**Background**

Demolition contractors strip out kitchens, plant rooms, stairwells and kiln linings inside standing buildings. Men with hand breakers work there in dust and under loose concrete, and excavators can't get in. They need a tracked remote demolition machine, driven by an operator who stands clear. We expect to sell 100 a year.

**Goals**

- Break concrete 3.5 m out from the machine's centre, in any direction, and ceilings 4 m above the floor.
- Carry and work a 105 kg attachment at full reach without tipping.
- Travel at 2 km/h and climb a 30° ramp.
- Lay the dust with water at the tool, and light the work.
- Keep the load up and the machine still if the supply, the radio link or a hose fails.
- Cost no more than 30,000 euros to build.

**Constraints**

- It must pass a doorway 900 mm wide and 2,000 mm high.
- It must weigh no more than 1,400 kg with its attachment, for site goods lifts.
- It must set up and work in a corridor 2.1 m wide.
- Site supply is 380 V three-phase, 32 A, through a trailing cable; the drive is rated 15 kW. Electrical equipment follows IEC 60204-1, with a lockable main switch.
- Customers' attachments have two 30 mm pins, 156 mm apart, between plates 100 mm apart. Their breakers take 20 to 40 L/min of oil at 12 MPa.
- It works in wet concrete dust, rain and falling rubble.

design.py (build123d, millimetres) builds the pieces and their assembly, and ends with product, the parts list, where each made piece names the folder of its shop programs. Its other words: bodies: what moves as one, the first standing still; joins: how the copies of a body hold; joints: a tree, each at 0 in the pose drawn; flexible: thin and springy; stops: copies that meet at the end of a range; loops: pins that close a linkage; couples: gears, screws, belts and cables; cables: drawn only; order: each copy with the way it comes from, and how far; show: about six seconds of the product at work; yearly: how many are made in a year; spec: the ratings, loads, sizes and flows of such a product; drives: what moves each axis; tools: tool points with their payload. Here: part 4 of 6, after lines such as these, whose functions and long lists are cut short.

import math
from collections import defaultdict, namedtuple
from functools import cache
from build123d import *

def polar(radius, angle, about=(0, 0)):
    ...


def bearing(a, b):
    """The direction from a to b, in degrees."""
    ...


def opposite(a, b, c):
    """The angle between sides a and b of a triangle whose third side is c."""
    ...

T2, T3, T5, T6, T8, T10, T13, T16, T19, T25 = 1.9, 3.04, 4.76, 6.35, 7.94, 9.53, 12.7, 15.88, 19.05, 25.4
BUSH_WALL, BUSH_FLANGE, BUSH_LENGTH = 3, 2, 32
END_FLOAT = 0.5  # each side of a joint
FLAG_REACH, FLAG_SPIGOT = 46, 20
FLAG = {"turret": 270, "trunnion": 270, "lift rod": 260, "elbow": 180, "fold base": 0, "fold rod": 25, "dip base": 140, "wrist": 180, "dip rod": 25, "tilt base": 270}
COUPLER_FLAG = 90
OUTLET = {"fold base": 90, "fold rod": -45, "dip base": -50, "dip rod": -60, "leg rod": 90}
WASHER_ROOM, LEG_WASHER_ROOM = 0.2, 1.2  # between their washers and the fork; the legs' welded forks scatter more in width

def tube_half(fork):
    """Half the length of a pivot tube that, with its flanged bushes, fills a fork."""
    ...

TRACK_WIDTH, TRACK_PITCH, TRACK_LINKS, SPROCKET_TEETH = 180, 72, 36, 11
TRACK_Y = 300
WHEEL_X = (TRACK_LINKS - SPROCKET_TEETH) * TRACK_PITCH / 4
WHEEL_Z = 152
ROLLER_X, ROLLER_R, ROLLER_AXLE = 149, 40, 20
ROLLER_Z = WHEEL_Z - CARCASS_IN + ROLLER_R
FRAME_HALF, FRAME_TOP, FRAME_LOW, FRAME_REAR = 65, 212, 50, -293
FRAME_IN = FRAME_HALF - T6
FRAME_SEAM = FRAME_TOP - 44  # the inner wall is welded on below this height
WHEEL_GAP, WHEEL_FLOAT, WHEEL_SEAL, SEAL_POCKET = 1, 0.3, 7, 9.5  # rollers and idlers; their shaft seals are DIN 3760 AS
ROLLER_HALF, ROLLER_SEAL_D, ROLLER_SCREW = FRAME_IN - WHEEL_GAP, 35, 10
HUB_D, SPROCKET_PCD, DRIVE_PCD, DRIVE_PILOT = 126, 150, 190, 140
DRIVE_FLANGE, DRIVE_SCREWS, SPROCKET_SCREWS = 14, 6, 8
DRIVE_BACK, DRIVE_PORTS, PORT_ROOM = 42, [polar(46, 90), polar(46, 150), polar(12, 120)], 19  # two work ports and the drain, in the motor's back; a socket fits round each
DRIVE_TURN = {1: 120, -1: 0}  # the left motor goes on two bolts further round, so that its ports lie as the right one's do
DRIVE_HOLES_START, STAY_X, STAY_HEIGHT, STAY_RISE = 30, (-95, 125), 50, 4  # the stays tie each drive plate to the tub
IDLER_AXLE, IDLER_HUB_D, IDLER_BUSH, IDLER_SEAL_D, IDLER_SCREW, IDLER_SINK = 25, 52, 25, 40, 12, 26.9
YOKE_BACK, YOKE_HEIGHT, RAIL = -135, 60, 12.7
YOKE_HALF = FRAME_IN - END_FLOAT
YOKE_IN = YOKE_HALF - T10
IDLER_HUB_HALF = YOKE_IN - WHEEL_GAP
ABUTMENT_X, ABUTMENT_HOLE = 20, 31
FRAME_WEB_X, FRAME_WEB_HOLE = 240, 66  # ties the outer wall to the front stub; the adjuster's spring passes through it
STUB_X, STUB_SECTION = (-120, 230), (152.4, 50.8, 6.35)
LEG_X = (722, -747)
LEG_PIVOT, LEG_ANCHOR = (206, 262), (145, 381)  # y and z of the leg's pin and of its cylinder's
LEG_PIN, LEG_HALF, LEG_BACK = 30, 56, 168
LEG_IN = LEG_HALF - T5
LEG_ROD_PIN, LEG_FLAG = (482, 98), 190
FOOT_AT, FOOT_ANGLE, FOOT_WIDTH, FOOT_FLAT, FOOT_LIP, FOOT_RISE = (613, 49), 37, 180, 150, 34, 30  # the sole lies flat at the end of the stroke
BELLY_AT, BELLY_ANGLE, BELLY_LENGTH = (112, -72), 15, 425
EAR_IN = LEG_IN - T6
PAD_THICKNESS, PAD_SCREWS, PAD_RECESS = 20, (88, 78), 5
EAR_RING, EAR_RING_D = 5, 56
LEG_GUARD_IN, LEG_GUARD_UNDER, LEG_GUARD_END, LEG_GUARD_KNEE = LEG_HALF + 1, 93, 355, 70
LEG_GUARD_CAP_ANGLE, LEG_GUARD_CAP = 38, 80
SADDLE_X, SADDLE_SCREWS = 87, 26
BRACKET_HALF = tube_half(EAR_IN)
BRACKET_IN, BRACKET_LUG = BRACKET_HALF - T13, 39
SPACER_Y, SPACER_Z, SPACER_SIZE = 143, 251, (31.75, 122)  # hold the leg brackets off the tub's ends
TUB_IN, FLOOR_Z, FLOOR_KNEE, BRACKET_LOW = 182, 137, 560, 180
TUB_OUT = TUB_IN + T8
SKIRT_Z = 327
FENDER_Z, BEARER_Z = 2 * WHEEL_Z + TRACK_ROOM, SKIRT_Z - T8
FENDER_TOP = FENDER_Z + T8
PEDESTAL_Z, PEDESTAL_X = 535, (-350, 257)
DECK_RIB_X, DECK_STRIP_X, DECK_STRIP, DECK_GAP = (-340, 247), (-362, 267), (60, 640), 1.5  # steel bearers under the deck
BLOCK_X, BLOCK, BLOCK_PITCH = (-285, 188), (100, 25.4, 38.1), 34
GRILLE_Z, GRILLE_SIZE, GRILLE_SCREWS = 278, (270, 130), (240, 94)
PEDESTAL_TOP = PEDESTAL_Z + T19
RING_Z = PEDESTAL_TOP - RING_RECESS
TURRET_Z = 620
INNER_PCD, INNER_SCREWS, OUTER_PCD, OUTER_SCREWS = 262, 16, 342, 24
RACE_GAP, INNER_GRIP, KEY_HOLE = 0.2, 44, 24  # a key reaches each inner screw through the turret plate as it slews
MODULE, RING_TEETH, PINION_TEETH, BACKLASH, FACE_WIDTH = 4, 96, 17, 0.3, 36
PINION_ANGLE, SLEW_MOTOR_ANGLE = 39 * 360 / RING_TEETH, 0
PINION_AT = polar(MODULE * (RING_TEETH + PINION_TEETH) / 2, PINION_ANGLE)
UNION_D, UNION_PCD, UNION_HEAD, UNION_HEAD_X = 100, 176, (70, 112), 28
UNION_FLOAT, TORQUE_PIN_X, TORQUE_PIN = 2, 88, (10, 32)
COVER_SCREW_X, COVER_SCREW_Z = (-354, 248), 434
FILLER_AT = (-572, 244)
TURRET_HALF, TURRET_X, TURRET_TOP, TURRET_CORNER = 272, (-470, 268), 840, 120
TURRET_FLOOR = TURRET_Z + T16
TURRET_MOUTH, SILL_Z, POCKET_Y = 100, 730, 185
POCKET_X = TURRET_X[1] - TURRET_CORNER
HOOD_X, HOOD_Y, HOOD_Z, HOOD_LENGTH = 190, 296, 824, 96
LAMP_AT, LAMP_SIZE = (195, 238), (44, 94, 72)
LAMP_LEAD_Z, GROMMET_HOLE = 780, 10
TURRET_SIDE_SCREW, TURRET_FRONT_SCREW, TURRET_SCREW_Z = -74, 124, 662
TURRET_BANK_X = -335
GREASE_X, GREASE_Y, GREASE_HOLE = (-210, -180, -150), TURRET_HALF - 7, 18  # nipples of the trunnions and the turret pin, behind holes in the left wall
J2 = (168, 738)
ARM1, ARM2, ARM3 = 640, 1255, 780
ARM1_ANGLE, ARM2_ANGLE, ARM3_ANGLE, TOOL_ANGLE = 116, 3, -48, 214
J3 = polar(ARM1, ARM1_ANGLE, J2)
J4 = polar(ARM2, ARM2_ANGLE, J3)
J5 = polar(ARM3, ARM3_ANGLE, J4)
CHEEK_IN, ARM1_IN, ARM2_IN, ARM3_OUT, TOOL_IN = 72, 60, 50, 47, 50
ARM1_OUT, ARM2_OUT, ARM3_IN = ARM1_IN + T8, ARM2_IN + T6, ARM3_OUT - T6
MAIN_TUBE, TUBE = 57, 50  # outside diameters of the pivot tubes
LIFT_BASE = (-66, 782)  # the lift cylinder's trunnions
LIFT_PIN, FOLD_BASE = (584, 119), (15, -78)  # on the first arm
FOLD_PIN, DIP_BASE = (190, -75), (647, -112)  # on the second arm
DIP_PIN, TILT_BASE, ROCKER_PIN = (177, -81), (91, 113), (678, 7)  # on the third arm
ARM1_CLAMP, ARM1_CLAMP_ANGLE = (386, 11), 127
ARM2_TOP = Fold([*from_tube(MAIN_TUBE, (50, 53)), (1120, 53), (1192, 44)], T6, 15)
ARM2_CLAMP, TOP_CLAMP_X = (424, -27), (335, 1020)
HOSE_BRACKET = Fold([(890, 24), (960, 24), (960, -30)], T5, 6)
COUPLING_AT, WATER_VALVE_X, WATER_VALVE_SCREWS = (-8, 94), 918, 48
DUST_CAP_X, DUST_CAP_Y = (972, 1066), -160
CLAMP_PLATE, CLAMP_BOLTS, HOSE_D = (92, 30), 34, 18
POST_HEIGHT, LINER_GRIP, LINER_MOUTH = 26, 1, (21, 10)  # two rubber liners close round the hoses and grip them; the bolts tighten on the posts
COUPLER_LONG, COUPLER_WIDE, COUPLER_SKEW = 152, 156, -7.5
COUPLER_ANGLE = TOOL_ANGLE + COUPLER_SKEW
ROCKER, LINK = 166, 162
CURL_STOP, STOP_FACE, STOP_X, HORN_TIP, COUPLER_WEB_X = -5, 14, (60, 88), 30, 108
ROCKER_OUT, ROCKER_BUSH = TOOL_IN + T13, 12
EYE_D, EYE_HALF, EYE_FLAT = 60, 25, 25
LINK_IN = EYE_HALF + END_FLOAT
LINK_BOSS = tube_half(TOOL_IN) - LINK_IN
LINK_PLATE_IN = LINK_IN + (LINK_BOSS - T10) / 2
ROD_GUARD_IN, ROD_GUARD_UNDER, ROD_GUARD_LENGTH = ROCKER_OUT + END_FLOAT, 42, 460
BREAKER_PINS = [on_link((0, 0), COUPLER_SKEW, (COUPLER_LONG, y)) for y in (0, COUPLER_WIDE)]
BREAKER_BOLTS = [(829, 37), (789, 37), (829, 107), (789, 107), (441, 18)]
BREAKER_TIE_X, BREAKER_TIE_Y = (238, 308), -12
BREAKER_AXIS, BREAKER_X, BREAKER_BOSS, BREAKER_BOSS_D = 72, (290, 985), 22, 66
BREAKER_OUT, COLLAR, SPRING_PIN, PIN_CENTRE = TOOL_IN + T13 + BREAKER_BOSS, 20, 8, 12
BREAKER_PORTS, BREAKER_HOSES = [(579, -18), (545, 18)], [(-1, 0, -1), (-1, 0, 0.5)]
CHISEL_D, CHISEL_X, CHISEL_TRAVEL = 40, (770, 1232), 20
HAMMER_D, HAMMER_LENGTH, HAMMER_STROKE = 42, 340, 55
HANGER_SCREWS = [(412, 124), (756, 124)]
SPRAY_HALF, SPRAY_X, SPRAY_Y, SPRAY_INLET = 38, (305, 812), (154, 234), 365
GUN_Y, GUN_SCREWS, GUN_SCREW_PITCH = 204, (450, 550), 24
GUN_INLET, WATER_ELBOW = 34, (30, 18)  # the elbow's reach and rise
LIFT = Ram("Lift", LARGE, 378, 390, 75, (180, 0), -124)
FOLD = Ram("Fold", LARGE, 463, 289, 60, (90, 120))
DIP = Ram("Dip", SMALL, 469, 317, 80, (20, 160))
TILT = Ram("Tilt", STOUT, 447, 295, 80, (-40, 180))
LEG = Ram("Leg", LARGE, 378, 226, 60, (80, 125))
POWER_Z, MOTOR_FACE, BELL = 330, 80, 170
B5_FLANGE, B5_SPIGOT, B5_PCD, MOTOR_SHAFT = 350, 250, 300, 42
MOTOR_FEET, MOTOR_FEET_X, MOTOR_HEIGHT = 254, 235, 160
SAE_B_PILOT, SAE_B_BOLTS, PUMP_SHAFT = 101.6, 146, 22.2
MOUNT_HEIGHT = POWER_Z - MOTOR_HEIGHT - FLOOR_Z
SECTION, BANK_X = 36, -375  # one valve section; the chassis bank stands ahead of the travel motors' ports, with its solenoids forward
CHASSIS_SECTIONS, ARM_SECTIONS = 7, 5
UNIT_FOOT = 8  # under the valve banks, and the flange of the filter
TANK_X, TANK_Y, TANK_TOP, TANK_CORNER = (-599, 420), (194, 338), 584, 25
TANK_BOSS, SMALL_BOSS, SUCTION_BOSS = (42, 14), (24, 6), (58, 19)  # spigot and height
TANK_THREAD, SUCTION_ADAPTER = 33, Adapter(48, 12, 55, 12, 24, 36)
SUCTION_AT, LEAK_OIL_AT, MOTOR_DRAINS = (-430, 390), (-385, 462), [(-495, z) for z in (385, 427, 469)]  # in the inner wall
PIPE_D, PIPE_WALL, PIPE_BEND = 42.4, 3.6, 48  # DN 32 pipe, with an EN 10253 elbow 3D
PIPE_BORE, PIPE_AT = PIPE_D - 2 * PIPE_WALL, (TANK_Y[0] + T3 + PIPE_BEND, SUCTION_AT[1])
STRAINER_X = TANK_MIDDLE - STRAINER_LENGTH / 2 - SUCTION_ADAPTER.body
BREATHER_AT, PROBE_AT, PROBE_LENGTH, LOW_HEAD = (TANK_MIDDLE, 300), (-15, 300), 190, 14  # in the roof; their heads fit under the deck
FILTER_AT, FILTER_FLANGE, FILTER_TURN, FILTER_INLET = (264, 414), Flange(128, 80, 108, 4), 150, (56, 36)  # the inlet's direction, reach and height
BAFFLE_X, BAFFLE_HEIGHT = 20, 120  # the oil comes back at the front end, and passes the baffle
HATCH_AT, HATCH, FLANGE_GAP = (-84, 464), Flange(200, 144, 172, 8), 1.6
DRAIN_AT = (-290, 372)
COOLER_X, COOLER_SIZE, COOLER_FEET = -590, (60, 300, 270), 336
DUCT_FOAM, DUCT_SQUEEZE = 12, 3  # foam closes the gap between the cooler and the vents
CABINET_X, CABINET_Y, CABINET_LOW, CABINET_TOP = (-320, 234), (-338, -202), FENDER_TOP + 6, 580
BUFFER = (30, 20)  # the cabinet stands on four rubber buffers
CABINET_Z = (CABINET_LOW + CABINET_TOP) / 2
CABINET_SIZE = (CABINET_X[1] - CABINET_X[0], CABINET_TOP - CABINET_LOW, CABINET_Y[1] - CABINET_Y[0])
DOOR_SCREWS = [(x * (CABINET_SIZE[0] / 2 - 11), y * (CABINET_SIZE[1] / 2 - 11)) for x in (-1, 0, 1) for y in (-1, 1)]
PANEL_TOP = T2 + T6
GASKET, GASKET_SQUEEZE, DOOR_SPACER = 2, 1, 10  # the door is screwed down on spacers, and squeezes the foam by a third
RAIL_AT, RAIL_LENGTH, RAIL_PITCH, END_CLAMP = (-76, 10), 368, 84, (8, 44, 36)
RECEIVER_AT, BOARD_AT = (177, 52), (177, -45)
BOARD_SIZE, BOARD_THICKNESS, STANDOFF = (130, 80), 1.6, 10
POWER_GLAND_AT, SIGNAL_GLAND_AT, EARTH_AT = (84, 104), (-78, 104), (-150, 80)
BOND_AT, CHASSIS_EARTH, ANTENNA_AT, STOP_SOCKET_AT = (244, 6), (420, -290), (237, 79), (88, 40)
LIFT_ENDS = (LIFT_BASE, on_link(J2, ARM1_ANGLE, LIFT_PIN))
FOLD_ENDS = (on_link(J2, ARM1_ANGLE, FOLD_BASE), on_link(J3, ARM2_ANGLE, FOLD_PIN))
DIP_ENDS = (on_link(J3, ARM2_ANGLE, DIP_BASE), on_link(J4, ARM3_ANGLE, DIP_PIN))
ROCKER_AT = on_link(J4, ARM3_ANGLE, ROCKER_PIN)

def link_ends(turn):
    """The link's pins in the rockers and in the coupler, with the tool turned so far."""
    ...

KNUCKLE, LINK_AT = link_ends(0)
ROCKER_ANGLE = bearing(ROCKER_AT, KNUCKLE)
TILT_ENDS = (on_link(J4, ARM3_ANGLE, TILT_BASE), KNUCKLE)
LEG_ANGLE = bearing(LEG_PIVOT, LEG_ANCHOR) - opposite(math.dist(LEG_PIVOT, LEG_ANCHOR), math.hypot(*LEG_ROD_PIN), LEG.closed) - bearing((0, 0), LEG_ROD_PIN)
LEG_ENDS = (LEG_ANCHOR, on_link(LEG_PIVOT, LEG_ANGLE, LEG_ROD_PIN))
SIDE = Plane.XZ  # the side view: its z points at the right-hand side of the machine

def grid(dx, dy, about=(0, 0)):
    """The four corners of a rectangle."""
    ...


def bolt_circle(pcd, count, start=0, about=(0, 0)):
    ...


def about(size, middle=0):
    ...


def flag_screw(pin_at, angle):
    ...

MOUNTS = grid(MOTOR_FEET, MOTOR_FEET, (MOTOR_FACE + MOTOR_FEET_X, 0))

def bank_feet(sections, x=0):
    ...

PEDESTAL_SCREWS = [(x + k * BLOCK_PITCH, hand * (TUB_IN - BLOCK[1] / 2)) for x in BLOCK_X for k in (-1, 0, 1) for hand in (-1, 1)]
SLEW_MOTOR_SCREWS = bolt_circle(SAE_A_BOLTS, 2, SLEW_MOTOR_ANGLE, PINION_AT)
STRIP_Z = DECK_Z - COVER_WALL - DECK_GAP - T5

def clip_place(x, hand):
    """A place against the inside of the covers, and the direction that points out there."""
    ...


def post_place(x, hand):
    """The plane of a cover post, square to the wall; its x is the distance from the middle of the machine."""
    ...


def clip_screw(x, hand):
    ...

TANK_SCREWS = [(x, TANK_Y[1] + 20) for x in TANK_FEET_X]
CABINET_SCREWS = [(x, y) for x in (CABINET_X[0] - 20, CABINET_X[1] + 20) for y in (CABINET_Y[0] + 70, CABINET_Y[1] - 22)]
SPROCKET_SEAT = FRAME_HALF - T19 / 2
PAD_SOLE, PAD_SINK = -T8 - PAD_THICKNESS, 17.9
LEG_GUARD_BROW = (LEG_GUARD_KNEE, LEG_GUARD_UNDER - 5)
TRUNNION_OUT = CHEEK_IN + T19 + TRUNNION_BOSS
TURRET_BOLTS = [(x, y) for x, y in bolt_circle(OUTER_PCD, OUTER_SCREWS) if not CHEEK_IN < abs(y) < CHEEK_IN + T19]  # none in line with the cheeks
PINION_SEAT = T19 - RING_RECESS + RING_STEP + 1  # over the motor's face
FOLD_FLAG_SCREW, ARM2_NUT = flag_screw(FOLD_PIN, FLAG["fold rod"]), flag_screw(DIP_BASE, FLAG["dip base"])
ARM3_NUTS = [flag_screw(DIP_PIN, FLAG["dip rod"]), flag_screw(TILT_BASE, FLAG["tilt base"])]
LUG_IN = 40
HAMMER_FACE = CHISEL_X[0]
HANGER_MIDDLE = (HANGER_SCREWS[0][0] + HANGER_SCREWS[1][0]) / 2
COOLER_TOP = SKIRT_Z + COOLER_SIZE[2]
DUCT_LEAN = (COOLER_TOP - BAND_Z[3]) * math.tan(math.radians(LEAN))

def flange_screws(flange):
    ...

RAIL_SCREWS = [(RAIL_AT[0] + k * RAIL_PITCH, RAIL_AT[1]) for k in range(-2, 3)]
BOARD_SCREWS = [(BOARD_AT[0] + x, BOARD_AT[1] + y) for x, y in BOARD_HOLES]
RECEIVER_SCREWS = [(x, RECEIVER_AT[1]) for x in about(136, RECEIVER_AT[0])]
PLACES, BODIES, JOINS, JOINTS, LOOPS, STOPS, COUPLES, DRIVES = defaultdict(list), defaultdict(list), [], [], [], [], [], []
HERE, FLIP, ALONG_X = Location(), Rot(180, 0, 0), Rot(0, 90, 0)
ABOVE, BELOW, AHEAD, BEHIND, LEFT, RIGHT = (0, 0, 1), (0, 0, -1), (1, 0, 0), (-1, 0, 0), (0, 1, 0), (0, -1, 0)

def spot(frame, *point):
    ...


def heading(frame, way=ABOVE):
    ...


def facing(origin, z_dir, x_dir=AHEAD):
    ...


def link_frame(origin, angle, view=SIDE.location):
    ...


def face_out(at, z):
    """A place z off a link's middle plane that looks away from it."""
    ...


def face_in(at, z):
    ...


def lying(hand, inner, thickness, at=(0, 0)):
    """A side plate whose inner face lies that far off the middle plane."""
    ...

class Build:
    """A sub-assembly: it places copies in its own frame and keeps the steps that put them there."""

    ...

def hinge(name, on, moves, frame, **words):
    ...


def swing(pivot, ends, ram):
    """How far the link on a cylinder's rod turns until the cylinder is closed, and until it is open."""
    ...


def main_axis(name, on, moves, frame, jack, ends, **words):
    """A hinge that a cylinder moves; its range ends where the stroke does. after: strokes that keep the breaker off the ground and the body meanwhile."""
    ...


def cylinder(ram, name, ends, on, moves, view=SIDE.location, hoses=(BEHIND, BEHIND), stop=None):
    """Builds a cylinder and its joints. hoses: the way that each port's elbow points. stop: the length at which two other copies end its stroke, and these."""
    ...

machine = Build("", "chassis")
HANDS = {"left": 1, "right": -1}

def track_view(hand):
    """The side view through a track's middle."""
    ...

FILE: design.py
def weld_chassis():
    tub = machine.aside("chassis")
    floor = tub.put("Tub floor")
    sides, tubes = [], {}
    for name, hand in HANDS.items():
        outward = (0, hand, 0)
        sides.append(side := tub.put("Tub side", SIDE.location * lying(-hand, TUB_IN, T8), outward, weld=floor))
        for x in BLOCK_X:
            tub.put("Pedestal block", Pos(x, hand * (TUB_IN - BLOCK[1] / 2), PEDESTAL_Z - BLOCK[2] / 2), weld=side)
        stubs = [tub.put("Track stub", facing((x, hand * TUB_OUT, 166), outward), weld=side) for x in STUB_X]
        beam = tub.aside(f"{name} track frame", Pos(Y=hand * TRACK_Y))
        frame = beam.put(f"{name.title()} track frame")
        inside = beam.aside("wall")
        wall = inside.put("Frame wall", SIDE.location * lying(hand, FRAME_IN, T6))
        for y, z in grid(2 * FRAME_IN - RAIL, YOKE_HEIGHT + RAIL + 2 * END_FLOAT, (0, WHEEL_Z)):
            half, plate = (inside, wall) if y * hand < 0 and z < FRAME_SEAM else (beam, frame)
            half.put("Yoke rail", Pos(WHEEL_X - 65, y, z), AHEAD, weld=plate)
        webs = [beam.put(piece, facing((x, 0, WHEEL_Z), AHEAD, LEFT), BELOW, weld=frame) for piece, x in (("Abutment", ABUTMENT_X), ("Frame web", FRAME_WEB_X))]
        beam.take(inside, (0, -hand, 0))
        drive = beam.put("Drive plate", SIDE.location * lying(hand, FRAME_HALF, T13, (-WHEEL_X, WHEEL_Z)), (0, -hand, 0), weld=[frame, wall])
        stays = [tub.put("Drive stay", facing((x - WHEEL_X, 0, WHEEL_Z + STAY_RISE), AHEAD, outward), outward, weld=side) for x in STAY_X]
        tub.take(beam, outward)
        JOINS.extend([drive, stay, "weld"] for stay in stays)
        JOINS.extend([wall, other, "weld"] for other in (frame, *webs, *stubs))
        JOINS.extend([frame, stub, "weld"] for stub in stubs)
        fender = tub.put(f"{name.title()} fender", Pos(Z=FENDER_Z), outward, weld=side)
        for x in COVER_SCREW_X:
            tub.put("Cover post", post_place(x, hand), ABOVE, weld=fender)
    bearer = tub.put("Cooler bearer", weld=sides)
    for x, name, end in zip(LEG_X, ("front", "rear"), (1, -1)):
        box = tub.aside(f"{name} bracket", facing((x, 0, 0), (end, 0, 0), (0, end, 0)))
        bulkhead = tub.put("Tub end", box.frame * lying(-1, BRACKET_HALF + T25, T10), weld=[*sides, floor])
        spacers = [tub.put("Bracket spacer", box.frame * Pos(y, SPACER_Z, -BRACKET_HALF - T25 / 2), weld=bulkhead) for y in (-SPACER_Y, SPACER_Y)]
        plates = [box.put("Leg bracket", lying(-1, BRACKET_IN, T13))]
        lid = box.put("Bracket lid", facing((0, 360, 0), LEFT, ABOVE), ABOVE, weld=plates)
        plates.append(box.put("Leg bracket", lying(1, BRACKET_IN, T13), weld=lid))
        for hand in (1, -1):
            pivot = Pos(hand * LEG_PIVOT[0], LEG_PIVOT[1])
            tubes[box.put("Leg pivot tube", pivot, weld=plates)] = box.frame * pivot
            for z, plate in zip((-1, 1), plates):
                box.put("Anchor boss", face_in((hand * LEG_ANCHOR[0], LEG_ANCHOR[1]), z * BRACKET_IN), path=[(0, 0, -15 * z), (0, 100, 0)], weld=plate)
            box.put("Anchor keeper", Pos(hand * LEG_ANCHOR[0], LEG_ANCHOR[1], BRACKET_HALF), weld=plates[1])
        if name == "rear":
            JOINS.append([bulkhead, bearer, "weld"])
            box.put("Cable bracket", Pos(Z=BRACKET_HALF), weld=plates[1])
        tub.take(box, (end, 0, 0))
        JOINS.extend([plates[0], spacer, "weld"] for spacer in spacers)
    machine.take(tub)
    for tube, pivot in tubes.items():
        for hand in (1, -1):
            machine.put("Bush 30", pivot * face_out((0, 0), hand * BRACKET_HALF), travel=BUSH_LENGTH + 5, press=tube)


def seal_wheel(wheel, hub, axle, d, half):
    """Shuts an axle into its wheel, between two bushes and two seals."""
    wheel.put(axle, body="chassis")
    wheel.bushes(f"Bush {d}", hub, (0, 0), half - SEAL_POCKET)
    wheel.bushes(f"Shaft seal {d}", hub, (0, 0), half)


def fit_track(name, hand):
    view, outward = track_view(hand), (0, hand, 0)
    hub = facing((-WHEEL_X, hand * (TRACK_Y - FRAME_HALF), WHEEL_Z), outward)
    case, turned_hub = hub * Rot(Z=DRIVE_TURN[hand]), hub * Rot(Z=-hand * (90 - 90 / SPROCKET_TEETH))
    wheel = f"{name} sprocket"
    motor = [machine.place("Travel motor", case), machine.place("Travel motor hub", turned_hub, wheel)]
    machine.step(motor, outward)
    machine.screw("Screw M10x25", hub * Pos(Z=DRIVE_FLANGE), bolt_circle(DRIVE_PCD, DRIVE_SCREWS, DRIVE_HOLES_START), 200)
    machine.screw("Port adapter", case * Pos(Z=-DRIVE_BACK) * FLIP, [(x, -y) for x, y in DRIVE_PORTS])
    sprocket = machine.put("Sprocket", turned_hub * Pos(Z=SPROCKET_SEAT), body=wheel)
    machine.step([machine.place("Screw M10x35", turned_hub * Pos(*p, SPROCKET_SEAT + T19), wheel) for p in bolt_circle(SPROCKET_PCD, SPROCKET_SCREWS)], outward, 150)
    hinge(f"{name} track", "chassis", wheel, view * Pos(-WHEEL_X, WHEEL_Z) * FLIP)
    # 250 cm3 at 20 MPa; springs apply the motor's disc brake, and the drive pressure frees it; 30 degrees of slope ask 372 N m
    DRIVES.append({"joint": f"{name} track", "by": motor, "rated": 550, "peak": 700, "speed": 280, "brake": True})

    machine.put("Track adjuster", view * Pos(ABUTMENT_X + T13, WHEEL_Z) * ALONG_X, travel=600)
    front = machine.aside(f"{name} idler yoke", Pos(WHEEL_X, hand * TRACK_Y, WHEEL_Z))
    back = front.put("Yoke back", Plane.YZ.offset(YOKE_BACK).location)
    for z in (1, -1):
        front.put("Yoke cheek", SIDE.location * face_out((0, 0), z * YOKE_IN), AHEAD, weld=back)
    idler = front.aside("wheel", SIDE.location, f"{name} idler")
    disc = idler.put("Idler disc")
    seal_wheel(idler, idler.put("Idler hub", weld=disc), "Idler axle", IDLER_AXLE, IDLER_HUB_HALF)
    front.take(idler, AHEAD)
    for z in (1, -1):
        front.screw("Axle screw M12x25", SIDE.location * face_out((0, 0), z * YOKE_HALF))
    machine.take(front, path=[(210, 0, 0), (0, hand * 300, 0)])
    followers = {idler.body: (disc, view * Pos(WHEEL_X, WHEEL_Z))}
    for x, place in ((ROLLER_X, "front"), (-ROLLER_X, "rear")):
        roller = machine.aside(f"{name} {place} roller", view * Pos(x, ROLLER_Z), f"{name} {place} roller")
        seal_wheel(roller, drum := roller.put("Track roller"), "Roller axle", ROLLER_AXLE, ROLLER_HALF)
        machine.take(roller, BELOW)
        for z in (1, -1):
            for piece, height in (("Washer M10", 0), ("Screw M10x25", 2)):
                machine.screw(piece, view * face_out((x, ROLLER_Z), z * (FRAME_HALF + height)))
        followers[roller.body] = (drum, roller.frame)
    track = machine.put("Rubber track", view * Pos(0, WHEEL_Z), in_place="wound")
    for body, (copy, frame) in followers.items():
        hinge(body, "chassis", body, frame * FLIP)
        COUPLES.append({"follows": body, "drive": f"{name} track", "between": [copy, sprocket], "belt": track})


def fit_leg(name, x, hand):
    view = facing((x, 0, 0), (hand, 0, 0), (0, hand, 0))
    inboard = -hand if x > 0 else hand  # the side of the leg that faces the body
    frame = link_frame(LEG_PIVOT, LEG_ANGLE, view)
    jack = JACKS[name] = cylinder(LEG, name, LEG_ENDS, "chassis", name, view)
    main_axis(name, "chassis", name, frame, jack, swing(LEG_PIVOT, LEG_ENDS, LEG))
    guard = jack.aside("guard")
    cheeks = guard.put("Leg guard")
    guard.put("Leg guard cap", Pos(*LEG_GUARD_BROW) * Rot(Z=LEG_GUARD_CAP_ANGLE) * Rot(X=-90), weld=cheeks)
    jack.take(guard, LEFT)
    jack.screw("Button screw M6x12", facing((SADDLE_X, LEG_GUARD_UNDER + T3, 0), LEFT), [(0, z) for z in about(SADDLE_SCREWS)])
    machine.take(jack, ABOVE)
    machine.nut_pin("Leg anchor pin", view * Pos(*LEG_ANCHOR) * (HERE if inboard > 0 else FLIP), BRACKET_HALF, room=LEG_WASHER_ROOM)

    leg = Build(name, name, frame)
    channel = leg.put("Left-hand leg" if inboard > 0 else "Right-hand leg")
    side = leg.aside("cheek")
    cheek = side.put("Leg cheek", lying(inboard, LEG_IN, T5))
    for half, plate, z in ((leg, channel, -inboard), (side, cheek, inboard)):
        half.put("Leg rod boss", face_in(LEG_ROD_PIN, z * LEG_IN), weld=plate)
        doubler = half.put("Leg doubler", lying(z, EAR_IN, T6), BEHIND, weld=plate)
        boss = half.put("Leg ear boss", face_out((0, 0), z * LEG_HALF), weld=[plate, doubler])
        if half is leg:
            leg.put("Pivot keeper", face_out((0, 0), z * (LEG_HALF + EAR_RING)), weld=boss)
    side.put("Weld nut M8", face_in(flag_screw(LEG_ROD_PIN, LEG_FLAG), inboard * LEG_IN), weld=cheek)
    leg.take(side, (0, 0, inboard))
    JOINS.append([cheek, channel, "weld"])
    leg.put("Leg belly", Pos(*BELLY_AT) * Rot(Z=BELLY_ANGLE) * Rot(X=-90), RIGHT, weld=[channel, cheek])
    sole = Pos(*FOOT_AT) * Rot(Z=FOOT_ANGLE) * Rot(X=-90)
    shoe = leg.aside("foot", sole)
    foot = shoe.put("Foot")
    for at in grid(*PAD_SCREWS):
        shoe.put("Weld nut M8", Pos(*at), weld=foot)
    leg.take(shoe, heading(sole, BELOW))
    JOINS.extend([foot, plate, "weld"] for plate in (channel, cheek))
    leg.put("Foot pad", sole, heading(sole, BELOW))
    for piece in ("Pad sleeve", "Pad screw M8x30"):
        leg.screw(piece, sole * Pos(Z=PAD_SOLE + PAD_RECESS) * FLIP, grid(*PAD_SCREWS))
    machine.take(leg, heading(jack.frame, AHEAD), 700)
    machine.nut_pin("Leg pivot pin", frame * (HERE if inboard > 0 else FLIP), LEG_HALF + EAR_RING, body=name, room=LEG_WASHER_ROOM)
    machine.flag_pin("Leg rod pin", LEG_ROD_PIN, LEG_HALF, LEG_FLAG, inboard, frame, name, outlet=OUTLET["leg rod"])

def fit_power_unit():
    machine.put("Chassis valve bank", Pos(BANK_X, 0, FLOOR_Z) * Rot(Z=180), path=[(0, 0, 120), (-40, 0, 0), (0, 0, 480)])
    machine.screw("Screw M8x16", Pos(Z=FLOOR_Z + UNIT_FOOT), bank_feet(CHASSIS_SECTIONS, BANK_X), 300)
    power = machine.aside("power unit", facing((MOTOR_FACE, 0, POWER_Z), BEHIND, RIGHT))
    motor = [power.place("Electric motor"), power.place("Motor rotor", body="pump drive")]
    power.step(motor)
    power.put("Jaw coupling", body="pump drive")  # keyed on both shafts, and shut in between their shoulders
    power.put("Bell housing")
    for x, y in bolt_circle(B5_PCD, 4, 45):
        power.put("Bolt M16x35", Pos(x, y, -15) * FLIP, path=[(0, 0, -38), (2 * x, 2 * y, 0)])
    power.step([power.place("Pump", Pos(Z=BELL)), power.place("Pump shaft", Pos(Z=BELL), "pump drive")], ABOVE)
    power.screw("Screw M12x30", Pos(Z=BELL + 14), bolt_circle(SAE_B_BOLTS, 2), 250)
    for x, z in grid(MOTOR_FEET, MOTOR_FEET, (0, -MOTOR_FEET_X)):
        power.put("Rubber mount", facing((x, -MOTOR_HEIGHT - MOUNT_HEIGHT, z), LEFT), RIGHT)
        for piece, height in (("Thick washer M10", 18), ("Lock nut M10", 22)):
            power.put(piece, facing((x, height - MOTOR_HEIGHT, z), LEFT), path=[(0, 36 - height, 0), (x, 0, 0)])
    machine.take(power, ABOVE, 600)
    machine.screw("Bolt M10x20", Pos(Z=FLOOR_Z - T8) * FLIP, MOUNTS)
    hinge("pump drive", "chassis", "pump drive", power.frame)
    DRIVES.append({"joint": "pump drive", "by": motor, "rated": 98, "peak": 220, "speed": 8760, "brake": False})
    fan = Pos(COOLER_X + COOLER_SIZE[0] / 2, 0, SKIRT_Z + COOLER_SIZE[2] / 2) * ALONG_X
    cooler = [machine.place("Oil cooler", Pos(COOLER_X, 0, SKIRT_Z)), machine.place("Cooler fan", fan, "fan")]
    machine.step(cooler, ABOVE)
    hinge("fan", "chassis", "fan", fan)
    DRIVES.append({"joint": "fan", "by": cooler, "rated": 0.2, "peak": 0.4, "speed": 16800, "brake": False})
    machine.screw("Bolt M8x12", Pos(COOLER_X, 0, SKIRT_Z + 4), [(0, y) for y in about(COOLER_FEET)], 400)
    for place in (Pos(Z=SKIRT_Z), Pos(DUCT_LEAN, 0, COOLER_TOP)):
        machine.put("Duct strip", place, ABOVE, glue=cooler[0])
    for y in about(COOLER_SIZE[1] - DUCT_FOAM):
        machine.put("Duct cheek", Pos(Y=y) * SIDE.location, ABOVE, glue=cooler[0])
    for x, end in zip(LEG_X, (1, -1)):
        face = facing((x + end * BRACKET_HALF, 0, GRILLE_Z), (end, 0, 0), LEFT)
        machine.put("Grille", face)
        machine.screw("Button screw M8x12", face * Pos(Z=T3), grid(*GRILLE_SCREWS))


def inner_port(at, boss):
    """The face of a boss in the tank's inner wall."""
    return facing((at[0], TANK_Y[0] - boss[1], at[1]), RIGHT)


FILTER_SEAT = facing((TANK_X[1] + T13 + FLANGE_GAP, *FILTER_AT), AHEAD, LEFT) * Rot(Z=FILTER_TURN)


def fit_tank():
    """With all rods in, it holds 22 L of warm oil under 10 L of air. On 30 degrees of slope, with the rods in or out, the strainer stays under oil and the breather in air."""
    tank = machine.aside("oil tank")
    trough = tank.put("Tank trough")
    tank.put("Tank baffle", Plane.YZ.offset(BAFFLE_X).location, LEFT, weld=trough)
    suction, leak_oil, strainer = inner_port(SUCTION_AT, SUCTION_BOSS), inner_port(LEAK_OIL_AT, TANK_BOSS), Pos(STRAINER_X, *PIPE_AT) * ALONG_X
    socket = tank.put("Suction boss", suction * Pos(Z=-SUCTION_BOSS[1]), weld=trough)
    line = tank.aside("suction line")
    pipe = line.put("Suction pipe", Pos(SUCTION_AT[0] + PIPE_BEND, *PIPE_AT) * ALONG_X)
    line.put("Suction elbow", Pos(SUCTION_AT[0] + PIPE_BEND, TANK_Y[0] + T3, SUCTION_AT[1]), BEHIND, weld=[pipe, socket])
    line.put("Suction boss", strainer * Pos(Z=-SUCTION_BOSS[1]), weld=pipe)
    line.put("Pipe stay", Plane.YZ.offset(STRAINER_X - 50).location, BELOW, weld=[pipe, trough])
    tank.take(line, LEFT)
    front = tank.put("Tank front", Plane.YZ.offset(TANK_X[1] - T3).location, weld=trough)
    side = tank.put("Tank side", way=LEFT, weld=[trough, front])
    tank.put("Filler neck", Pos(*FILLER_AT, TANK_TOP), weld=trough)
    for x, y in TANK_SCREWS:
        tank.put("Foot tab", Pos(x, y, FENDER_TOP) * Rot(Z=90), LEFT, weld=side)
    hatch, drain = (facing((x, TANK_Y[1] + out, z), LEFT) for (x, z), out in ((HATCH_AT, T13 + FLANGE_GAP), (DRAIN_AT, TANK_BOSS[1])))
    for ring, seat, wall in (("Hatch ring", hatch, side), ("Filter ring", FILTER_SEAT, front)):
        tank.put(ring, seat * Pos(Z=-T13 - FLANGE_GAP), weld=wall)
    for seat, wall in ((leak_oil, trough), (drain, side)):
        tank.put("Tank boss", seat * Pos(Z=-TANK_BOSS[1]), weld=wall)
    small = [("Port adapter", inner_port(at, SMALL_BOSS)) for at in MOTOR_DRAINS] + [(piece, Pos(*at, TANK_TOP + SMALL_BOSS[1])) for piece, at in (("Breather", BREATHER_AT), ("Oil probe", PROBE_AT))]
    for _, seat in small:
        tank.put("Small tank boss", seat * Pos(Z=-SMALL_BOSS[1]), weld=trough)
    tank.put("Suction strainer", strainer, path=[(SUCTION_ADAPTER.stud + 3, 0, 0), (0, 0, HATCH_AT[1] - PIPE_AT[1]), (0, 300, 0)])
    for piece, seat in (("Suction adapter", suction), ("Leak oil fitting", leak_oil), ("Drain plug", drain), *small):
        tank.put(piece, seat)
    for gasket, piece, seat, flange, bolt, grip in (("Hatch gasket", "Hatch lid", hatch, HATCH, "Bolt M8x16", T5), ("Filter gasket", "Return filter", FILTER_SEAT, FILTER_FLANGE, "Bolt M8x20", UNIT_FOOT)):
        tank.put(gasket, seat * Pos(Z=-FLANGE_GAP))
        tank.put(piece, seat)
        tank.screw(bolt, seat * Pos(Z=grip), flange_screws(flange), 100)
    machine.take(tank, ABOVE)
    machine.screw("Screw M8x16", Pos(Z=FENDER_TOP + T8), TANK_SCREWS, 400)


CABINET = facing((sum(CABINET_X) / 2, CABINET_Y[1], CABINET_Z), RIGHT)
SWITCHGEAR = {"Main breaker": (72, 86, 76), "Safety contactor": (45, 90, 98), "Soft starter": (45, 124, 132), "Contactor": (45, 90, 98), "Control fuses": (26, 90, 70), "Phase monitor": (22, 90, 92),
              "Power supply": (63, 124, 118), "Safety relay": (22, 100, 116)}
ROW_LENGTH = sum(wide + 1 for wide, _, _ in SWITCHGEAR.values()) - 1


def rail_x(piece):
    """The middle of a device on the rail; they stand 1 apart."""
    names = list(SWITCHGEAR)
    return RAIL_AT[0] - ROW_LENGTH / 2 + sum(SWITCHGEAR[n][0] + 1 for n in names[:names.index(piece)]) + SWITCHGEAR[piece][0] / 2


def fit_cabinet():
    box = machine.aside("cabinet", CABINET)
    long, high, deep = CABINET_SIZE
    shell = box.put("Cabinet shell")
    box.put("Cabinet panel", Pos(Z=T2), weld=shell)
    ends = [box.put(piece, Plane.YZ.offset(x).location, way, weld=shell) for piece, x, way in (("Cabinet inlet end", -long / 2, BEHIND), ("Cabinet end", long / 2 - T3, AHEAD))]
    frame = box.put("Door frame", Pos(Z=deep), weld=[shell, *ends])
    for x, y in CABINET_SCREWS:
        box.put("Foot tab", CABINET.inverse() * Pos(x, y, FENDER_TOP + BUFFER[1]) * Rot(Z=180 * (x < 0)), (math.copysign(1, x), 0, 0), weld=ends[x > 0])
    for end in (-1, 1):
        for at in (POWER_GLAND_AT, SIGNAL_GLAND_AT):
            seat = facing((end * long / 2, *at), (end, 0, 0), LEFT)
            box.put("Mains inlet" if end < 0 and at is POWER_GLAND_AT else "Cable gland", seat)  # the signal glands have inserts with a hole for each lead
            box.put("Gland nut", seat * Pos(Z=-T3) * FLIP, path=[(-24 * end, 0, 0), (0, -at[0], 0), (0, 0, 200)])
    box.screw("Earth stud", Pos(Z=PANEL_TOP), [EARTH_AT, BOND_AT], 200)
    top, rear = facing((ANTENNA_AT[0], high / 2, ANTENNA_AT[1]), LEFT), facing((-long / 2, *STOP_SOCKET_AT), BEHIND, LEFT)
    for piece, seat, wall, off in (("Antenna", top, T2, [(0, -30, 0)]), ("Stop socket", rear, T3, [(32, 0, 0), (0, -40, 0)])):
        box.put(piece, seat)
        box.put("Antenna nut", seat * Pos(Z=-wall) * FLIP, path=[*off, (0, 0, 200)])
    rail = box.put("DIN rail", Pos(*RAIL_AT, PANEL_TOP), path=[(0, 0, 30), (20, 0, 0), (0, 0, 300)])
    box.screw("Button screw M5x6", Pos(Z=PANEL_TOP + 1), RAIL_SCREWS, 200)
    for piece in SWITCHGEAR:
        box.put(piece, Pos(rail_x(piece), RAIL_AT[1], PANEL_TOP), snap=rail)
    for x in about(ROW_LENGTH + END_CLAMP[0], RAIL_AT[0]):
        box.put("End clamp", Pos(x, RAIL_AT[1], PANEL_TOP), path=[(0, 0, 90), (12, 0, 0), (0, 0, 200)], snap=rail)
    box.put("Radio controller", Pos(*RECEIVER_AT, PANEL_TOP))
    box.screw("Button screw M4x5", Pos(Z=PANEL_TOP + 1), RECEIVER_SCREWS, 200)
    box.screw("Standoff", Pos(Z=PANEL_TOP), BOARD_SCREWS, 200)
    box.put("Output board", Pos(*BOARD_AT, PANEL_TOP + STANDOFF))
    box.screw("Screw M3x6", Pos(Z=PANEL_TOP + STANDOFF + BOARD_THICKNESS), BOARD_SCREWS, 200)
    box.screw("Door spacer", Pos(Z=deep + T16), DOOR_SCREWS)
    box.put("Door gasket", Pos(Z=deep + T16), glue=frame)
    box.put("Cabinet door", Pos(Z=deep + T16 + GASKET))
    box.screw("Button screw M6x12", Pos(Z=deep + T16 + GASKET + T2), DOOR_SCREWS)
    machine.screw("Cabinet buffer", Pos(Z=FENDER_TOP), CABINET_SCREWS)
    machine.take(box, ABOVE)
    machine.screw("Screw M8x16", Pos(Z=FENDER_TOP + BUFFER[1] + T8), CABINET_SCREWS, 400)
    machine.screw("Earth stud", Pos(*CHASSIS_EARTH, FENDER_TOP))


def fit_slew_unit():
    unit = machine.aside("slew unit")
    pedestal = unit.put("Pedestal", Pos(Z=PEDESTAL_Z))
    for x, strip_x in zip(DECK_RIB_X, DECK_STRIP_X):
        rib = unit.put("Deck rib", Plane.YZ.offset(x).location, ABOVE, weld=pedestal)
        unit.put("Deck strip", Pos(strip_x, 0, STRIP_Z), weld=rib)
    seat = Pos(*PINION_AT, PEDESTAL_Z)
    shaft = seat * Rot(Z=PINION_ANGLE)
    motor = [unit.place("Slew motor", seat * Rot(Z=SLEW_MOTOR_ANGLE)), unit.place("Slew motor shaft", shaft, "slew pinion")]
    unit.step(motor, BELOW)
    unit.screw("Screw M12x30", Pos(Z=PEDESTAL_Z - 14) * FLIP, [(x, -y) for x, y in SLEW_MOTOR_SCREWS], 250)
    unit.step([unit.place("Rotary union", Pos(Z=RING_Z)), unit.place("Union spindle", Pos(Z=RING_Z), "turret")], ABOVE)
    unit.screw("Bolt M8x25", Pos(Z=RING_Z + 10), bolt_circle(UNION_PCD, 4, 45), 150)
    ring = [unit.place("Slew inner race", Pos(Z=RING_Z)), unit.place("Slew outer race", Pos(Z=RING_Z), "turret")]
    unit.step(ring, ABOVE)
    unit.screw("Screw M12x60", Pos(Z=RING_Z + INNER_GRIP), bolt_circle(INNER_PCD, INNER_SCREWS), 120)
    pinion = unit.put("Slew pinion", shaft * Pos(Z=PINION_SEAT), body="slew pinion")
    unit.put("Shaft end washer", seat * Pos(Z=PINION_SEAT + FACE_WIDTH), body="slew pinion")
    unit.put("Button screw M8x12", seat * Pos(Z=PINION_SEAT + FACE_WIDTH + 3), body="slew pinion")
    machine.take(unit, ABOVE)
    machine.screw("Screw M12x45", Pos(Z=PEDESTAL_TOP), PEDESTAL_SCREWS, 200)
    hinge("slew", "chassis", "turret", Pos(Z=TURRET_Z), range=[-180, 180])
    hinge("slew pinion", "chassis", "slew pinion", seat)
    COUPLES.append({"follows": "slew pinion", "drive": "slew", "ratio": -RING_TEETH / PINION_TEETH, "between": [pinion, ring[1]]})
    # 250 cm3 at the 9 MPa of its relief valves, through 17 : 96; its spring-applied brake holds 2500 N m at the turret
    DRIVES.append({"joint": "slew", "by": motor, "rated": 1500, "peak": 2500, "speed": 36, "brake": True})


def cover_screws():
    """The places of the turret cover's screws, on the inside of its wall."""
    return [place for hand in (1, -1) for place in (facing((TURRET_SIDE_SCREW, hand * (TURRET_HALF - T2), TURRET_SCREW_Z), (0, hand, 0), (-hand, 0, 0)),
                                                   facing((TURRET_X[1] - T2, hand * TURRET_FRONT_SCREW, TURRET_SCREW_Z), AHEAD, LEFT))]


def fit_turret():
    machine.body = "turret"
    turret = machine.aside("turret")
    plate = turret.put("Turret plate", Pos(Z=TURRET_Z))
    turret.put("Ring seat", Pos(Z=TURRET_Z) * FLIP, weld=plate)
    for hand in (1, -1):
        cheek = turret.put("Turret cheek", SIDE.location * lying(hand, CHEEK_IN, T19), ABOVE, weld=plate)
        turret.put("Turret pivot boss", SIDE.location * face_out(J2, hand * (CHEEK_IN + T19)), weld=cheek)
        turret.put("Trunnion boss", SIDE.location * face_out(LIFT_BASE, hand * (CHEEK_IN + T19)), weld=cheek)
        turret.put("Screw post", SIDE.location * face_out(flag_screw(LIFT_BASE, FLAG["trunnion"]), hand * (CHEEK_IN + T19)), weld=cheek)
    for place in cover_screws():
        turret.put("Cover tab", place, ABOVE, weld=plate)
    turret.put("Grease block", SIDE.offset(-GREASE_Y).location, ABOVE, weld=plate)
    for x in GREASE_X:
        turret.put("Grease nipple", facing((x, GREASE_Y, TURRET_SCREW_Z), LEFT), travel=30)
        turret.put("Grease adapter", facing((x, GREASE_Y - T19, TURRET_SCREW_Z), RIGHT), travel=30)
    turret.put("Torque pin", Pos(TORQUE_PIN_X, 0, TURRET_FLOOR - TORQUE_PIN[1] / 2), press=plate)
    machine.take(turret, ABOVE)
    machine.screw("Bolt M12x40", Pos(Z=TURRET_FLOOR), TURRET_BOLTS, 300)
    machine.put("Arm valve bank", Pos(TURRET_BANK_X, 0, TURRET_FLOOR))
    machine.screw("Bolt M8x20", Pos(Z=TURRET_FLOOR + UNIT_FOOT), bank_feet(ARM_SECTIONS, TURRET_BANK_X), 300)


def fit_turret_cover():
    machine.body = "turret"
    cover = machine.aside("turret cover")
    roof = cover.put("Turret roof")
    walls = []
    for name, hand in HANDS.items():
        cheek = cover.put("Pocket cheek", SIDE.location * lying(-hand, POCKET_Y - T2, T2), BELOW, weld=roof)
        pocket = cover.put(f"{name.title()} lamp pocket", way=BELOW, weld=[cheek, roof])
        walls.append(cover.put(f"{name.title()} turret wall", way=BELOW, weld=[roof, pocket, *walls]))
        cover.put("Lamp hood", Pos(HOOD_X, 0) * Rot(Z=90 - 90 * hand), weld=roof)
    for hand in HANDS.values():
        stud = Pos(LAMP_AT[0], hand * LAMP_AT[1], SILL_Z + T2)
        cover.put("Grommet", Pos(POCKET_X, hand * LAMP_AT[1], LAMP_LEAD_Z) * ALONG_X, travel=130)
        cover.step([cover.place("Work lamp", stud), cover.place("Lamp lens", stud)], AHEAD)
        cover.screw("Bolt M8x12", stud * Pos(Z=-T2) * FLIP, travel=200)
    machine.take(cover, path=[(0, 0, 200), (-120, 0, 0), (0, 0, 190), (-1100, 0, 0)])
    for place in cover_screws():
        machine.screw("Button screw M8x12", place * Pos(Z=T2))


def clamp_turret_hoses():
    """The hoses are drawn through the cover's slot, and then clamped to the first arm."""
    machine.body = "first arm"
    for clamp in ARM1_CLAMPS:
        hose_clamp(machine, ARM1_FRAME * clamp)


ARM1_FRAME, ARM2_FRAME, ARM3_FRAME = link_frame(J2, ARM1_ANGLE), link_frame(J3, ARM2_ANGLE), link_frame(J4, ARM3_ANGLE)
TOOL_FRAME, COUPLER_FRAME = link_frame(J5, TOOL_ANGLE), link_frame(J5, COUPLER_ANGLE)
ARM_HANDS = {"left": -1, "right": 1}  # along a link's z


def line_clamp(arm, liner, seat):
    for turn in (FLIP, HERE):
        arm.put(liner, seat * Pos(Z=POST_HEIGHT / 2) * turn, heading(seat))


def hose_clamp(arm, seat):
    line_clamp(arm, "Clamp liner", seat)
    arm.put("Clamp plate", seat * Pos(Z=POST_HEIGHT))
    arm.screw("Bolt M8x20", seat * Pos(Z=POST_HEIGHT + T5), [(x, 0) for x in about(CLAMP_BOLTS)])


def close_box(arm, walls, strips):
    """Welds an arm's strips between its two side walls, and gives the side plates."""
    plates = [wall.plate for wall in walls]
    arm.take(walls[0])
    strips = [arm.put(piece, weld=plates[0]) for piece in strips]
    arm.take(walls[1], ABOVE)
    JOINS.extend([plates[1], strip, "weld"] for strip in strips)
    return plates


ARM1_CLAMPS = [Pos(*ARM1_CLAMP) * Rot(Z=ARM1_CLAMP_ANGLE) * face_out((0, 0), hand * ARM1_OUT) for hand in ARM_HANDS.values()]


def fit_arm_1():
    arm = Build("first arm", "first arm", ARM1_FRAME)
    walls = []
    for (name, hand), clamp in zip(ARM_HANDS.items(), ARM1_CLAMPS):
        walls.append(wall := arm.aside(f"{name} wall"))
        wall.plate = wall.put(f"First arm {name} side", lying(hand, ARM1_IN, T8))
        doubler = wall.put(f"First arm {name} doubler", lying(hand, ARM1_OUT, T8), (0, 0, hand), weld=wall.plate)
        wall.put("First arm fork boss", face_in((ARM1, 0), hand * ARM1_IN), weld=[wall.plate, doubler])
        stiffener = wall.put("First arm stiffener", lying(hand, ARM1_IN - T16, T16), (0, 0, -hand), weld=wall.plate)
        wall.put("First arm cylinder boss", face_in(LIFT_PIN, hand * (ARM1_IN - T16)), weld=[stiffener, doubler])
        for x in about(CLAMP_BOLTS):
            wall.put("Clamp post", clamp * Pos(x, 0), weld=wall.plate)
    plates = close_box(arm, walls, ("First arm front", "First arm back"))
    JOINS.append(["First arm front-1", "First arm back-1", "weld"])
    tube = arm.put("First arm tube", weld=[*plates, "First arm front-1", "First arm back-1"])
    for hand in (1, -1):
        lug = arm.put("First arm lug", lying(hand, LUG_IN, T13), RIGHT, weld=[tube, "First arm front-1"])
        arm.put("First arm lug boss", face_in(FOLD_BASE, hand * LUG_IN), path=[(0, 0, -15 * hand), (0, -200, 0)], weld=lug)
    arm.bushes("Bush 35", tube, (0, 0), tube_half(CHEEK_IN))
    lift = JACKS["lift"] = cylinder(LIFT, "lift", LIFT_ENDS, "turret", "first arm", hoses=(RIGHT, BEHIND))
    main_axis("first arm", "turret", "first arm", ARM1_FRAME, lift, swing(J2, LIFT_ENDS, LIFT), after={"fold stroke": 245})
    fold = JACKS["fold"] = cylinder(FOLD, "fold", FOLD_ENDS, "first arm", "second arm", hoses=(AHEAD, BEHIND))
    arm.take(fold, RIGHT)
    arm.flag_pin("Fold base pin", FOLD_BASE, LUG_IN + T13, FLAG["fold base"], outlet=OUTLET["fold base"])
    machine.take(lift, ABOVE)
    for name, hand in ARM_HANDS.items():
        place = link_frame(LIFT_BASE, FLAG["trunnion"]) * face_out((0, 0), hand * TRUNNION_OUT)
        pin = machine.aside(f"{name} trunnion pin", place)
        shank = pin.put("Trunnion pin", FLIP)
        pin.put("Pin flag", travel=30, weld=shank)
        pin.put("Grease adapter", Pos(Z=T5), travel=30)
        machine.take(pin, heading(place), 100)
        machine.put("Bolt M8x16", place * Pos(FLAG_REACH, 0, T5), travel=30)
    machine.take(arm, (1, 0, 1))
    machine.flag_pin("Turret pin", J2, CHEEK_IN + T19, FLAG["turret"], 1, SIDE.location, feed="Grease adapter")
    machine.body = "first arm"
    machine.flag_pin("Lift rod pin", LIFT_PIN, ARM1_OUT + T8, FLAG["lift rod"], frame=ARM1_FRAME)


def fit_arm_2():
    arm = Build("second arm", "second arm", ARM2_FRAME)
    walls, clamps = [], [Pos(*ARM2_CLAMP) * Rot(Z=90) * face_out((0, 0), hand * ARM2_OUT) for hand in ARM_HANDS.values()]
    for (name, hand), clamp in zip(ARM_HANDS.items(), clamps):
        walls.append(wall := arm.aside(f"{name} wall"))
        wall.plate = wall.put(f"Second arm {name} side", lying(hand, ARM2_IN, T6))
        doubler = wall.put(f"Second arm {name} doubler", lying(hand, ARM2_OUT, T10), (0, 0, hand), weld=wall.plate)
        wall.put("Second arm fork boss", face_in((ARM2, 0), hand * ARM2_IN), weld=[wall.plate, doubler])
        root = wall.put(f"{name.title()} root doubler", lying(hand, ARM2_OUT, T6), (0, 0, hand), weld=wall.plate)
        stiffener = wall.put("Second arm stiffener", lying(hand, ARM2_IN - T16, T16), (0, 0, -hand), weld=[wall.plate, "Second arm belly-1"])
        wall.put("Fold rod boss", face_in(FOLD_PIN, hand * (ARM2_IN - T16)), weld=[stiffener, root])
        wall.put("Second arm cylinder boss", face_in(DIP_BASE, hand * ARM2_IN), weld=wall.plate)
        if name == "left":
            wall.put("Weld nut M8", face_in(ARM2_NUT, hand * ARM2_IN), weld=wall.plate)
        for x in about(CLAMP_BOLTS):
            wall.put("Clamp post", clamp * Pos(x, 0), weld=wall.plate)
        wall.put("Hose bracket", Pos(Z=hand * COUPLING_AT[1]), (0, 0, hand), weld=wall.plate)
    plates = close_box(arm, walls, ("Second arm top", "Second arm belly"))
    JOINS.append(["Second arm belly-1", "Second arm top-1", "weld"])
    posts = [facing((x, ARM2_TOP.path[1][1] + T6 / 2, 0), LEFT) for x in TOP_CLAMP_X]
    for post in posts:
        arm.put("Clamp post", post, weld="Second arm top-1")
    arm.bushes("Bush 35", arm.put("Second arm tube", weld=[*plates, "Second arm top-1", "Second arm belly-1"]), (0, 0), tube_half(ARM1_IN))
    for post in posts:
        line_clamp(arm, "Top clamp liner", post * Rot(Z=90))
        arm.put("Top clamp plate", post * Pos(Z=POST_HEIGHT))
        arm.screw("Bolt M8x20", post * Pos(Z=POST_HEIGHT + T5))
    (bracket_x, shelf), (y, z) = HOSE_BRACKET.path[1], COUPLING_AT
    for hand, clamp in zip(ARM_HANDS.values(), clamps):
        hose_clamp(arm, clamp)
        arm.put("Quick coupling", Pos(bracket_x + T5 / 2, y, hand * z) * ALONG_X)
        arm.put("Bulkhead nut", Pos(bracket_x - T5 / 2, y, hand * z) * ALONG_X * FLIP, travel=100)
    valve = facing((WATER_VALVE_X, shelf + T5 / 2, z), LEFT)
    arm.step([arm.place("Water valve", valve), arm.place("Water valve coil", valve)], LEFT)
    arm.screw("Screw M5x10", valve * Pos(Z=-T5) * FLIP, [(0, y) for y in about(WATER_VALVE_SCREWS)], 120)
    for x in DUST_CAP_X:
        arm.put("Dust cap", facing((x, DUST_CAP_Y, z), LEFT), ABOVE)
    machine.take(arm, (0.5, 0, 1))
    machine.body = "first arm"
    machine.flag_pin("Elbow pin", (ARM1, 0), ARM1_OUT + T8, FLAG["elbow"], frame=ARM1_FRAME)
    machine.body = "second arm"
    machine.flag_pin("Fold rod pin", FOLD_PIN, ARM2_OUT + T6, FLAG["fold rod"], frame=ARM2_FRAME, bolt="Bolt M8x30", outlet=OUTLET["fold rod"])
    main_axis("second arm", "first arm", "second arm", ARM2_FRAME, JACKS["fold"], swing(J3, FOLD_ENDS, FOLD), after={"dip stroke": 115})


def fit_arm_3():
    dip = JACKS["dip"] = cylinder(DIP, "dip", DIP_ENDS, "second arm", "third arm")
    machine.take(dip, BELOW, 200)
    machine.flag_pin("Second arm cylinder pin", DIP_BASE, ARM2_OUT, FLAG["dip base"], frame=ARM2_FRAME, bolt="Bolt M8x20", outlet=OUTLET["dip base"])
    arm = Build("third arm", "third arm", ARM3_FRAME)
    walls, horns = [], []
    for name, hand in ARM_HANDS.items():
        walls.append(wall := arm.aside(f"{name} wall"))
        wall.plate = wall.put(f"Third arm {name} side", lying(hand, ARM3_IN, T6))
        horns.append(wall.put("Stop horn", lying(hand, ARM3_IN - T19, T19), (0, 0, -hand), weld=wall.plate))
        for at in (DIP_PIN, TILT_BASE):
            wall.put("Third arm cylinder boss", face_in(at, hand * ARM3_IN), weld=wall.plate)
        for at in ARM3_NUTS if name == "left" else ():
            wall.put("Weld nut M8", face_in(at, hand * ARM3_IN), weld=wall.plate)
    plates = close_box(arm, walls, ("Third arm top", "Third arm belly"))
    tubes = {at: arm.put("Pivot tube", Pos(*at), weld=plates) for at in ((0, 0), ROCKER_PIN, (ARM3, 0))}
    JOINS.extend([horn, other, "weld"] for horn in horns for other in (tubes[ARM3, 0], "Third arm belly-1", "Third arm top-1"))
    JOINS.extend([strip, tubes[x, 0], "weld"] for strip, x in (("Third arm top-1", 0), ("Third arm belly-1", 0), ("Third arm top-1", ARM3)))
    for at, tube in tubes.items():
        arm.bushes("Bush 30", tube, at, tube_half(TOOL_IN))
    machine.take(arm, AHEAD)
    machine.flag_pin("Wrist pin", (ARM2, 0), ARM2_OUT + T10, FLAG["wrist"], frame=ARM2_FRAME)
    machine.body = "third arm"
    machine.flag_pin("Third arm cylinder pin", DIP_PIN, ARM3_OUT, FLAG["dip rod"], frame=ARM3_FRAME, bolt="Bolt M8x20", outlet=OUTLET["dip rod"])
    main_axis("third arm", "second arm", "third arm", ARM3_FRAME, dip, swing(J4, DIP_ENDS, DIP), after={"fold stroke": 150, "tilt stroke": -110})


def tool_turn(rocker_turn):
    """How far the tool turns when the rocker does."""
    knuckle = polar(ROCKER, ROCKER_ANGLE + rocker_turn, ROCKER_AT)
    angle = bearing(J5, knuckle) - opposite(math.dist(J5, knuckle), COUPLER_WIDE, LINK)
    return (angle - bearing(J5, LINK_AT) + 180) % 360 - 180

def fit_linkage():
    rocker, link_place = link_frame(ROCKER_AT, ROCKER_ANGLE), link_frame(KNUCKLE, bearing(KNUCKLE, LINK_AT))
    # A load that the tilt cylinder can't hold opens its port relief, and curls the tool on to the horns.
    curled = math.dist(TILT_ENDS[0], link_ends(CURL_STOP)[0])
    tilt = JACKS["tilt"] = cylinder(TILT, "tilt", TILT_ENDS, "third arm", "link", stop=(curled, ["Stop bar-1", "Stop horn-1"]))
    machine.take(tilt, heading(tilt.frame, LEFT))
    machine.flag_pin("Third arm cylinder pin", TILT_BASE, ARM3_OUT, FLAG["tilt base"], frame=ARM3_FRAME, bolt="Bolt M8x20")
    machine.body = "tool"
    coupler = Build("coupler", "tool", COUPLER_FRAME * Pos(0, COUPLER_WIDE / 2))
    web = coupler.put("Coupler web", Plane.YZ.offset(COUPLER_WEB_X).location)
    bar = coupler.put("Stop bar", facing((0, STOP_FACE - COUPLER_WIDE / 2, 0), LEFT), BEHIND, weld=web)
    for turn in (HERE, FLIP):
        coupler.put("Coupler plate", turn, weld=[web, bar])
    machine.take(coupler, BELOW)
    machine.flag_pin("Coupler pin", (0, 0), TOOL_IN + T10, COUPLER_FLAG, 1, COUPLER_FRAME)
    link = Build("link", "link", link_place)
    tube = link.put("Link tube", Pos(LINK, 0))
    plates = [link.put("Link plate", lying(hand, LINK_PLATE_IN, T10), BEHIND, weld=tube) for hand in (1, -1)]
    link.put("Link web", facing((0, 10, 0), LEFT), weld=plates)
    bosses = {hand: link.put("Link boss", Pos(Z=hand * (LINK_IN + LINK_BOSS / 2)), BEHIND, weld=plate) for hand, plate in zip((1, -1), plates)}
    for hand, boss in bosses.items():
        link.put("Link bush", face_out((0, 0), hand * tube_half(TOOL_IN)), press=boss)
    link.bushes("Bush 30", tube, (LINK, 0), tube_half(TOOL_IN))
    link.put("Cone nipple", Pos(LINK + TUBE / 2, 0) * ALONG_X, travel=30)
    machine.take(link, (1, 0, -0.5))
    machine.flag_pin("Coupler pin", (0, COUPLER_WIDE), TOOL_IN + T10, -COUPLER_FLAG, 1, COUPLER_FRAME)
    machine.body = "rocker"
    for body, hand, way in (("left rocker", -1, LEFT), ("rocker", 1, RIGHT)):
        lever = Build(f"bushed {body}", body, rocker * lying(hand, TOOL_IN, T13))
        plate = lever.put("Rocker")
        for x in (0, ROCKER):
            lever.put("Rocker bush", Pos(x, 0, T13 / 2), travel=30, press=plate)
        machine.take(lever, way)
    machine.nut_pin("Rocker pin", rocker, ROCKER_OUT, "Large washer M16", "third arm")
    guard = Build("rod guard", "tilt rod", link_frame(KNUCKLE, bearing(*TILT_ENDS)))
    channel = guard.put("Rod guard")
    end = Plane.YZ.offset(EYE_D / 2 - 2).location
    guard.put("Rod guard end", end, weld=channel)
    machine.take(guard, heading(guard.frame, LEFT))
    machine.step([machine.place("Button screw M6x12", guard.frame * end * Pos(0, z, T5), "tilt rod") for z in about(SADDLE_SCREWS)], heading(guard.frame, AHEAD), 15)
    machine.nut_pin("Knuckle pin", rocker * Pos(ROCKER, 0), ROD_GUARD_IN + T3, body="link")

    opened = tool_turn(swing(ROCKER_AT, TILT_ENDS, TILT)[0])
    main_axis("tool tilt", "third arm", "tool", TOOL_FRAME, tilt, (opened, CURL_STOP), after={"fold stroke": 100})
    hinge("rocker", "third arm", "rocker", rocker)
    hinge("left rocker", "third arm", "left rocker", rocker)
    LOOPS.append({"between": ["left rocker", "link"], "at": spot(link_place, 0, 0, -TOOL_IN), "axis": heading(link_place)})
    hinge("link", "rocker", "link", link_place)
    LOOPS.append({"between": ["link", "tool"], "at": spot(link_place, LINK, 0), "axis": heading(link_place)})


def fit_breaker():
    machine.body = "tool"
    tool = Build("breaker", "tool", TOOL_FRAME)
    axis, (upper, lower) = Pos(0, BREAKER_AXIS), BREAKER_PINS
    body, piston, chisel = tool.place("Breaker"), tool.place("Breaker piston", axis, "hammer"), tool.place("Chisel", axis, "chisel")
    tie = tool.put("Breaker tie", facing((0, BREAKER_TIE_Y, 0), LEFT))
    for name, hand in ARM_HANDS.items():
        wall = tool.aside(f"{name} plate")
        plate = wall.put("Breaker plate", lying(hand, TOOL_IN, T13), weld=tie)
        for at in BREAKER_PINS:
            wall.put("Drilled breaker boss" if hand > 0 and at is lower else "Breaker boss", face_out(at, hand * (TOOL_IN + T13)), weld=plate)
        tool.take(wall, (0, 0, hand))
    tool.step([body, piston, chisel], LEFT)
    tool.screw("Bolt M16x150", Pos(Z=TOOL_IN + T13), BREAKER_BOLTS, 200)
    for piece, z in (("Washer M16", TOOL_IN + T13), ("Lock nut M16", TOOL_IN + T13 + 3)):
        tool.screw(piece, Pos(Z=-z) * FLIP, [(x, -y) for x, y in BREAKER_BOLTS])
    for (x, z), way in zip(BREAKER_PORTS, BREAKER_HOSES):
        tool.put("Breaker elbow", facing((x, 0, z), RIGHT, way))
    spray = tool.aside("spray channel")
    channel = spray.put("Spray channel")
    for turn in (0, 180):
        spray.put("Spray hanger", Pos(HANGER_MIDDLE, 0) * Rot(Y=turn), weld=channel)
    spray.put("Spray gun", Pos(0, GUN_Y), RIGHT)
    spray.screw("Button screw M6x12", facing((0, SPRAY_Y[1], 0), LEFT), [(x, z) for x in GUN_SCREWS for z in about(GUN_SCREW_PITCH)])
    spray.put("Water elbow", Pos(SPRAY_INLET, GUN_Y, GUN_INLET))
    tool.take(spray, LEFT)
    for hand in (1, -1):
        tool.screw("Bolt M10x14", face_out((0, 0), hand * (TOOL_IN + T13 + T3)), [(x, hand * y) for x, y in HANGER_SCREWS])
    machine.take(tool, path=[heading(TOOL_FRAME, (100, 0, 0)), (0, -400, 0)])
    machine.put("Upper breaker pin", TOOL_FRAME * Pos(*upper), LEFT)
    collar = machine.put("Pin collar", TOOL_FRAME * Pos(*upper, BREAKER_OUT + END_FLOAT))
    machine.put("Spring pin", TOOL_FRAME * Pos(*upper, BREAKER_OUT + END_FLOAT + COLLAR / 2) * ALONG_X, press=collar)
    machine.put("Lower breaker pin", TOOL_FRAME * Pos(*lower), RIGHT)
    machine.put("Spring pin", TOOL_FRAME * Pos(*lower, BREAKER_OUT - BREAKER_BOSS / 2) * ALONG_X, travel=100, press="Drilled breaker boss-1")
    way = {"type": "slide", "on": "tool", "at": spot(TOOL_FRAME, HAMMER_FACE, BREAKER_AXIS), "axis": heading(TOOL_FRAME, AHEAD)}
    # Oil lifts the piston and the breaker's own valve and nitrogen throw it at the chisel; the work pushes the chisel back.
    JOINTS.append({"name": "hammer", "moves": "hammer", "range": [-HAMMER_STROKE, 0], "holds_by": "load", **way})
    JOINTS.append({"name": "chisel", "moves": "chisel", "range": [-CHISEL_TRAVEL, 0], "after": {"hammer": -HAMMER_STROKE}, "holds_by": "load", **way})
    STOPS.extend([{"joint": "hammer", "at": -HAMMER_STROKE, "between": [piston, body]}, {"joint": "hammer", "at": 0, "between": [piston, chisel]},
                  {"joint": "chisel", "at": 0, "between": [chisel, body]}, {"joint": "chisel", "at": -CHISEL_TRAVEL, "between": [chisel, body]}])


def clip_on(cover, shell, x, path):
    """Bonds two clips into the nose or the tail, and bolts it to the fenders."""
    for hand in (1, -1):
        at, angle = clip_place(x, hand)
        cover.put("Cover clip", Pos(*at, FENDER_TOP) * Rot(Z=angle), BELOW, glue=shell)
    machine.take(cover, path=path)
    machine.screw("Bolt M8x12", Pos(Z=FENDER_TOP + T3), [clip_screw(x, hand) for hand in (1, -1)])
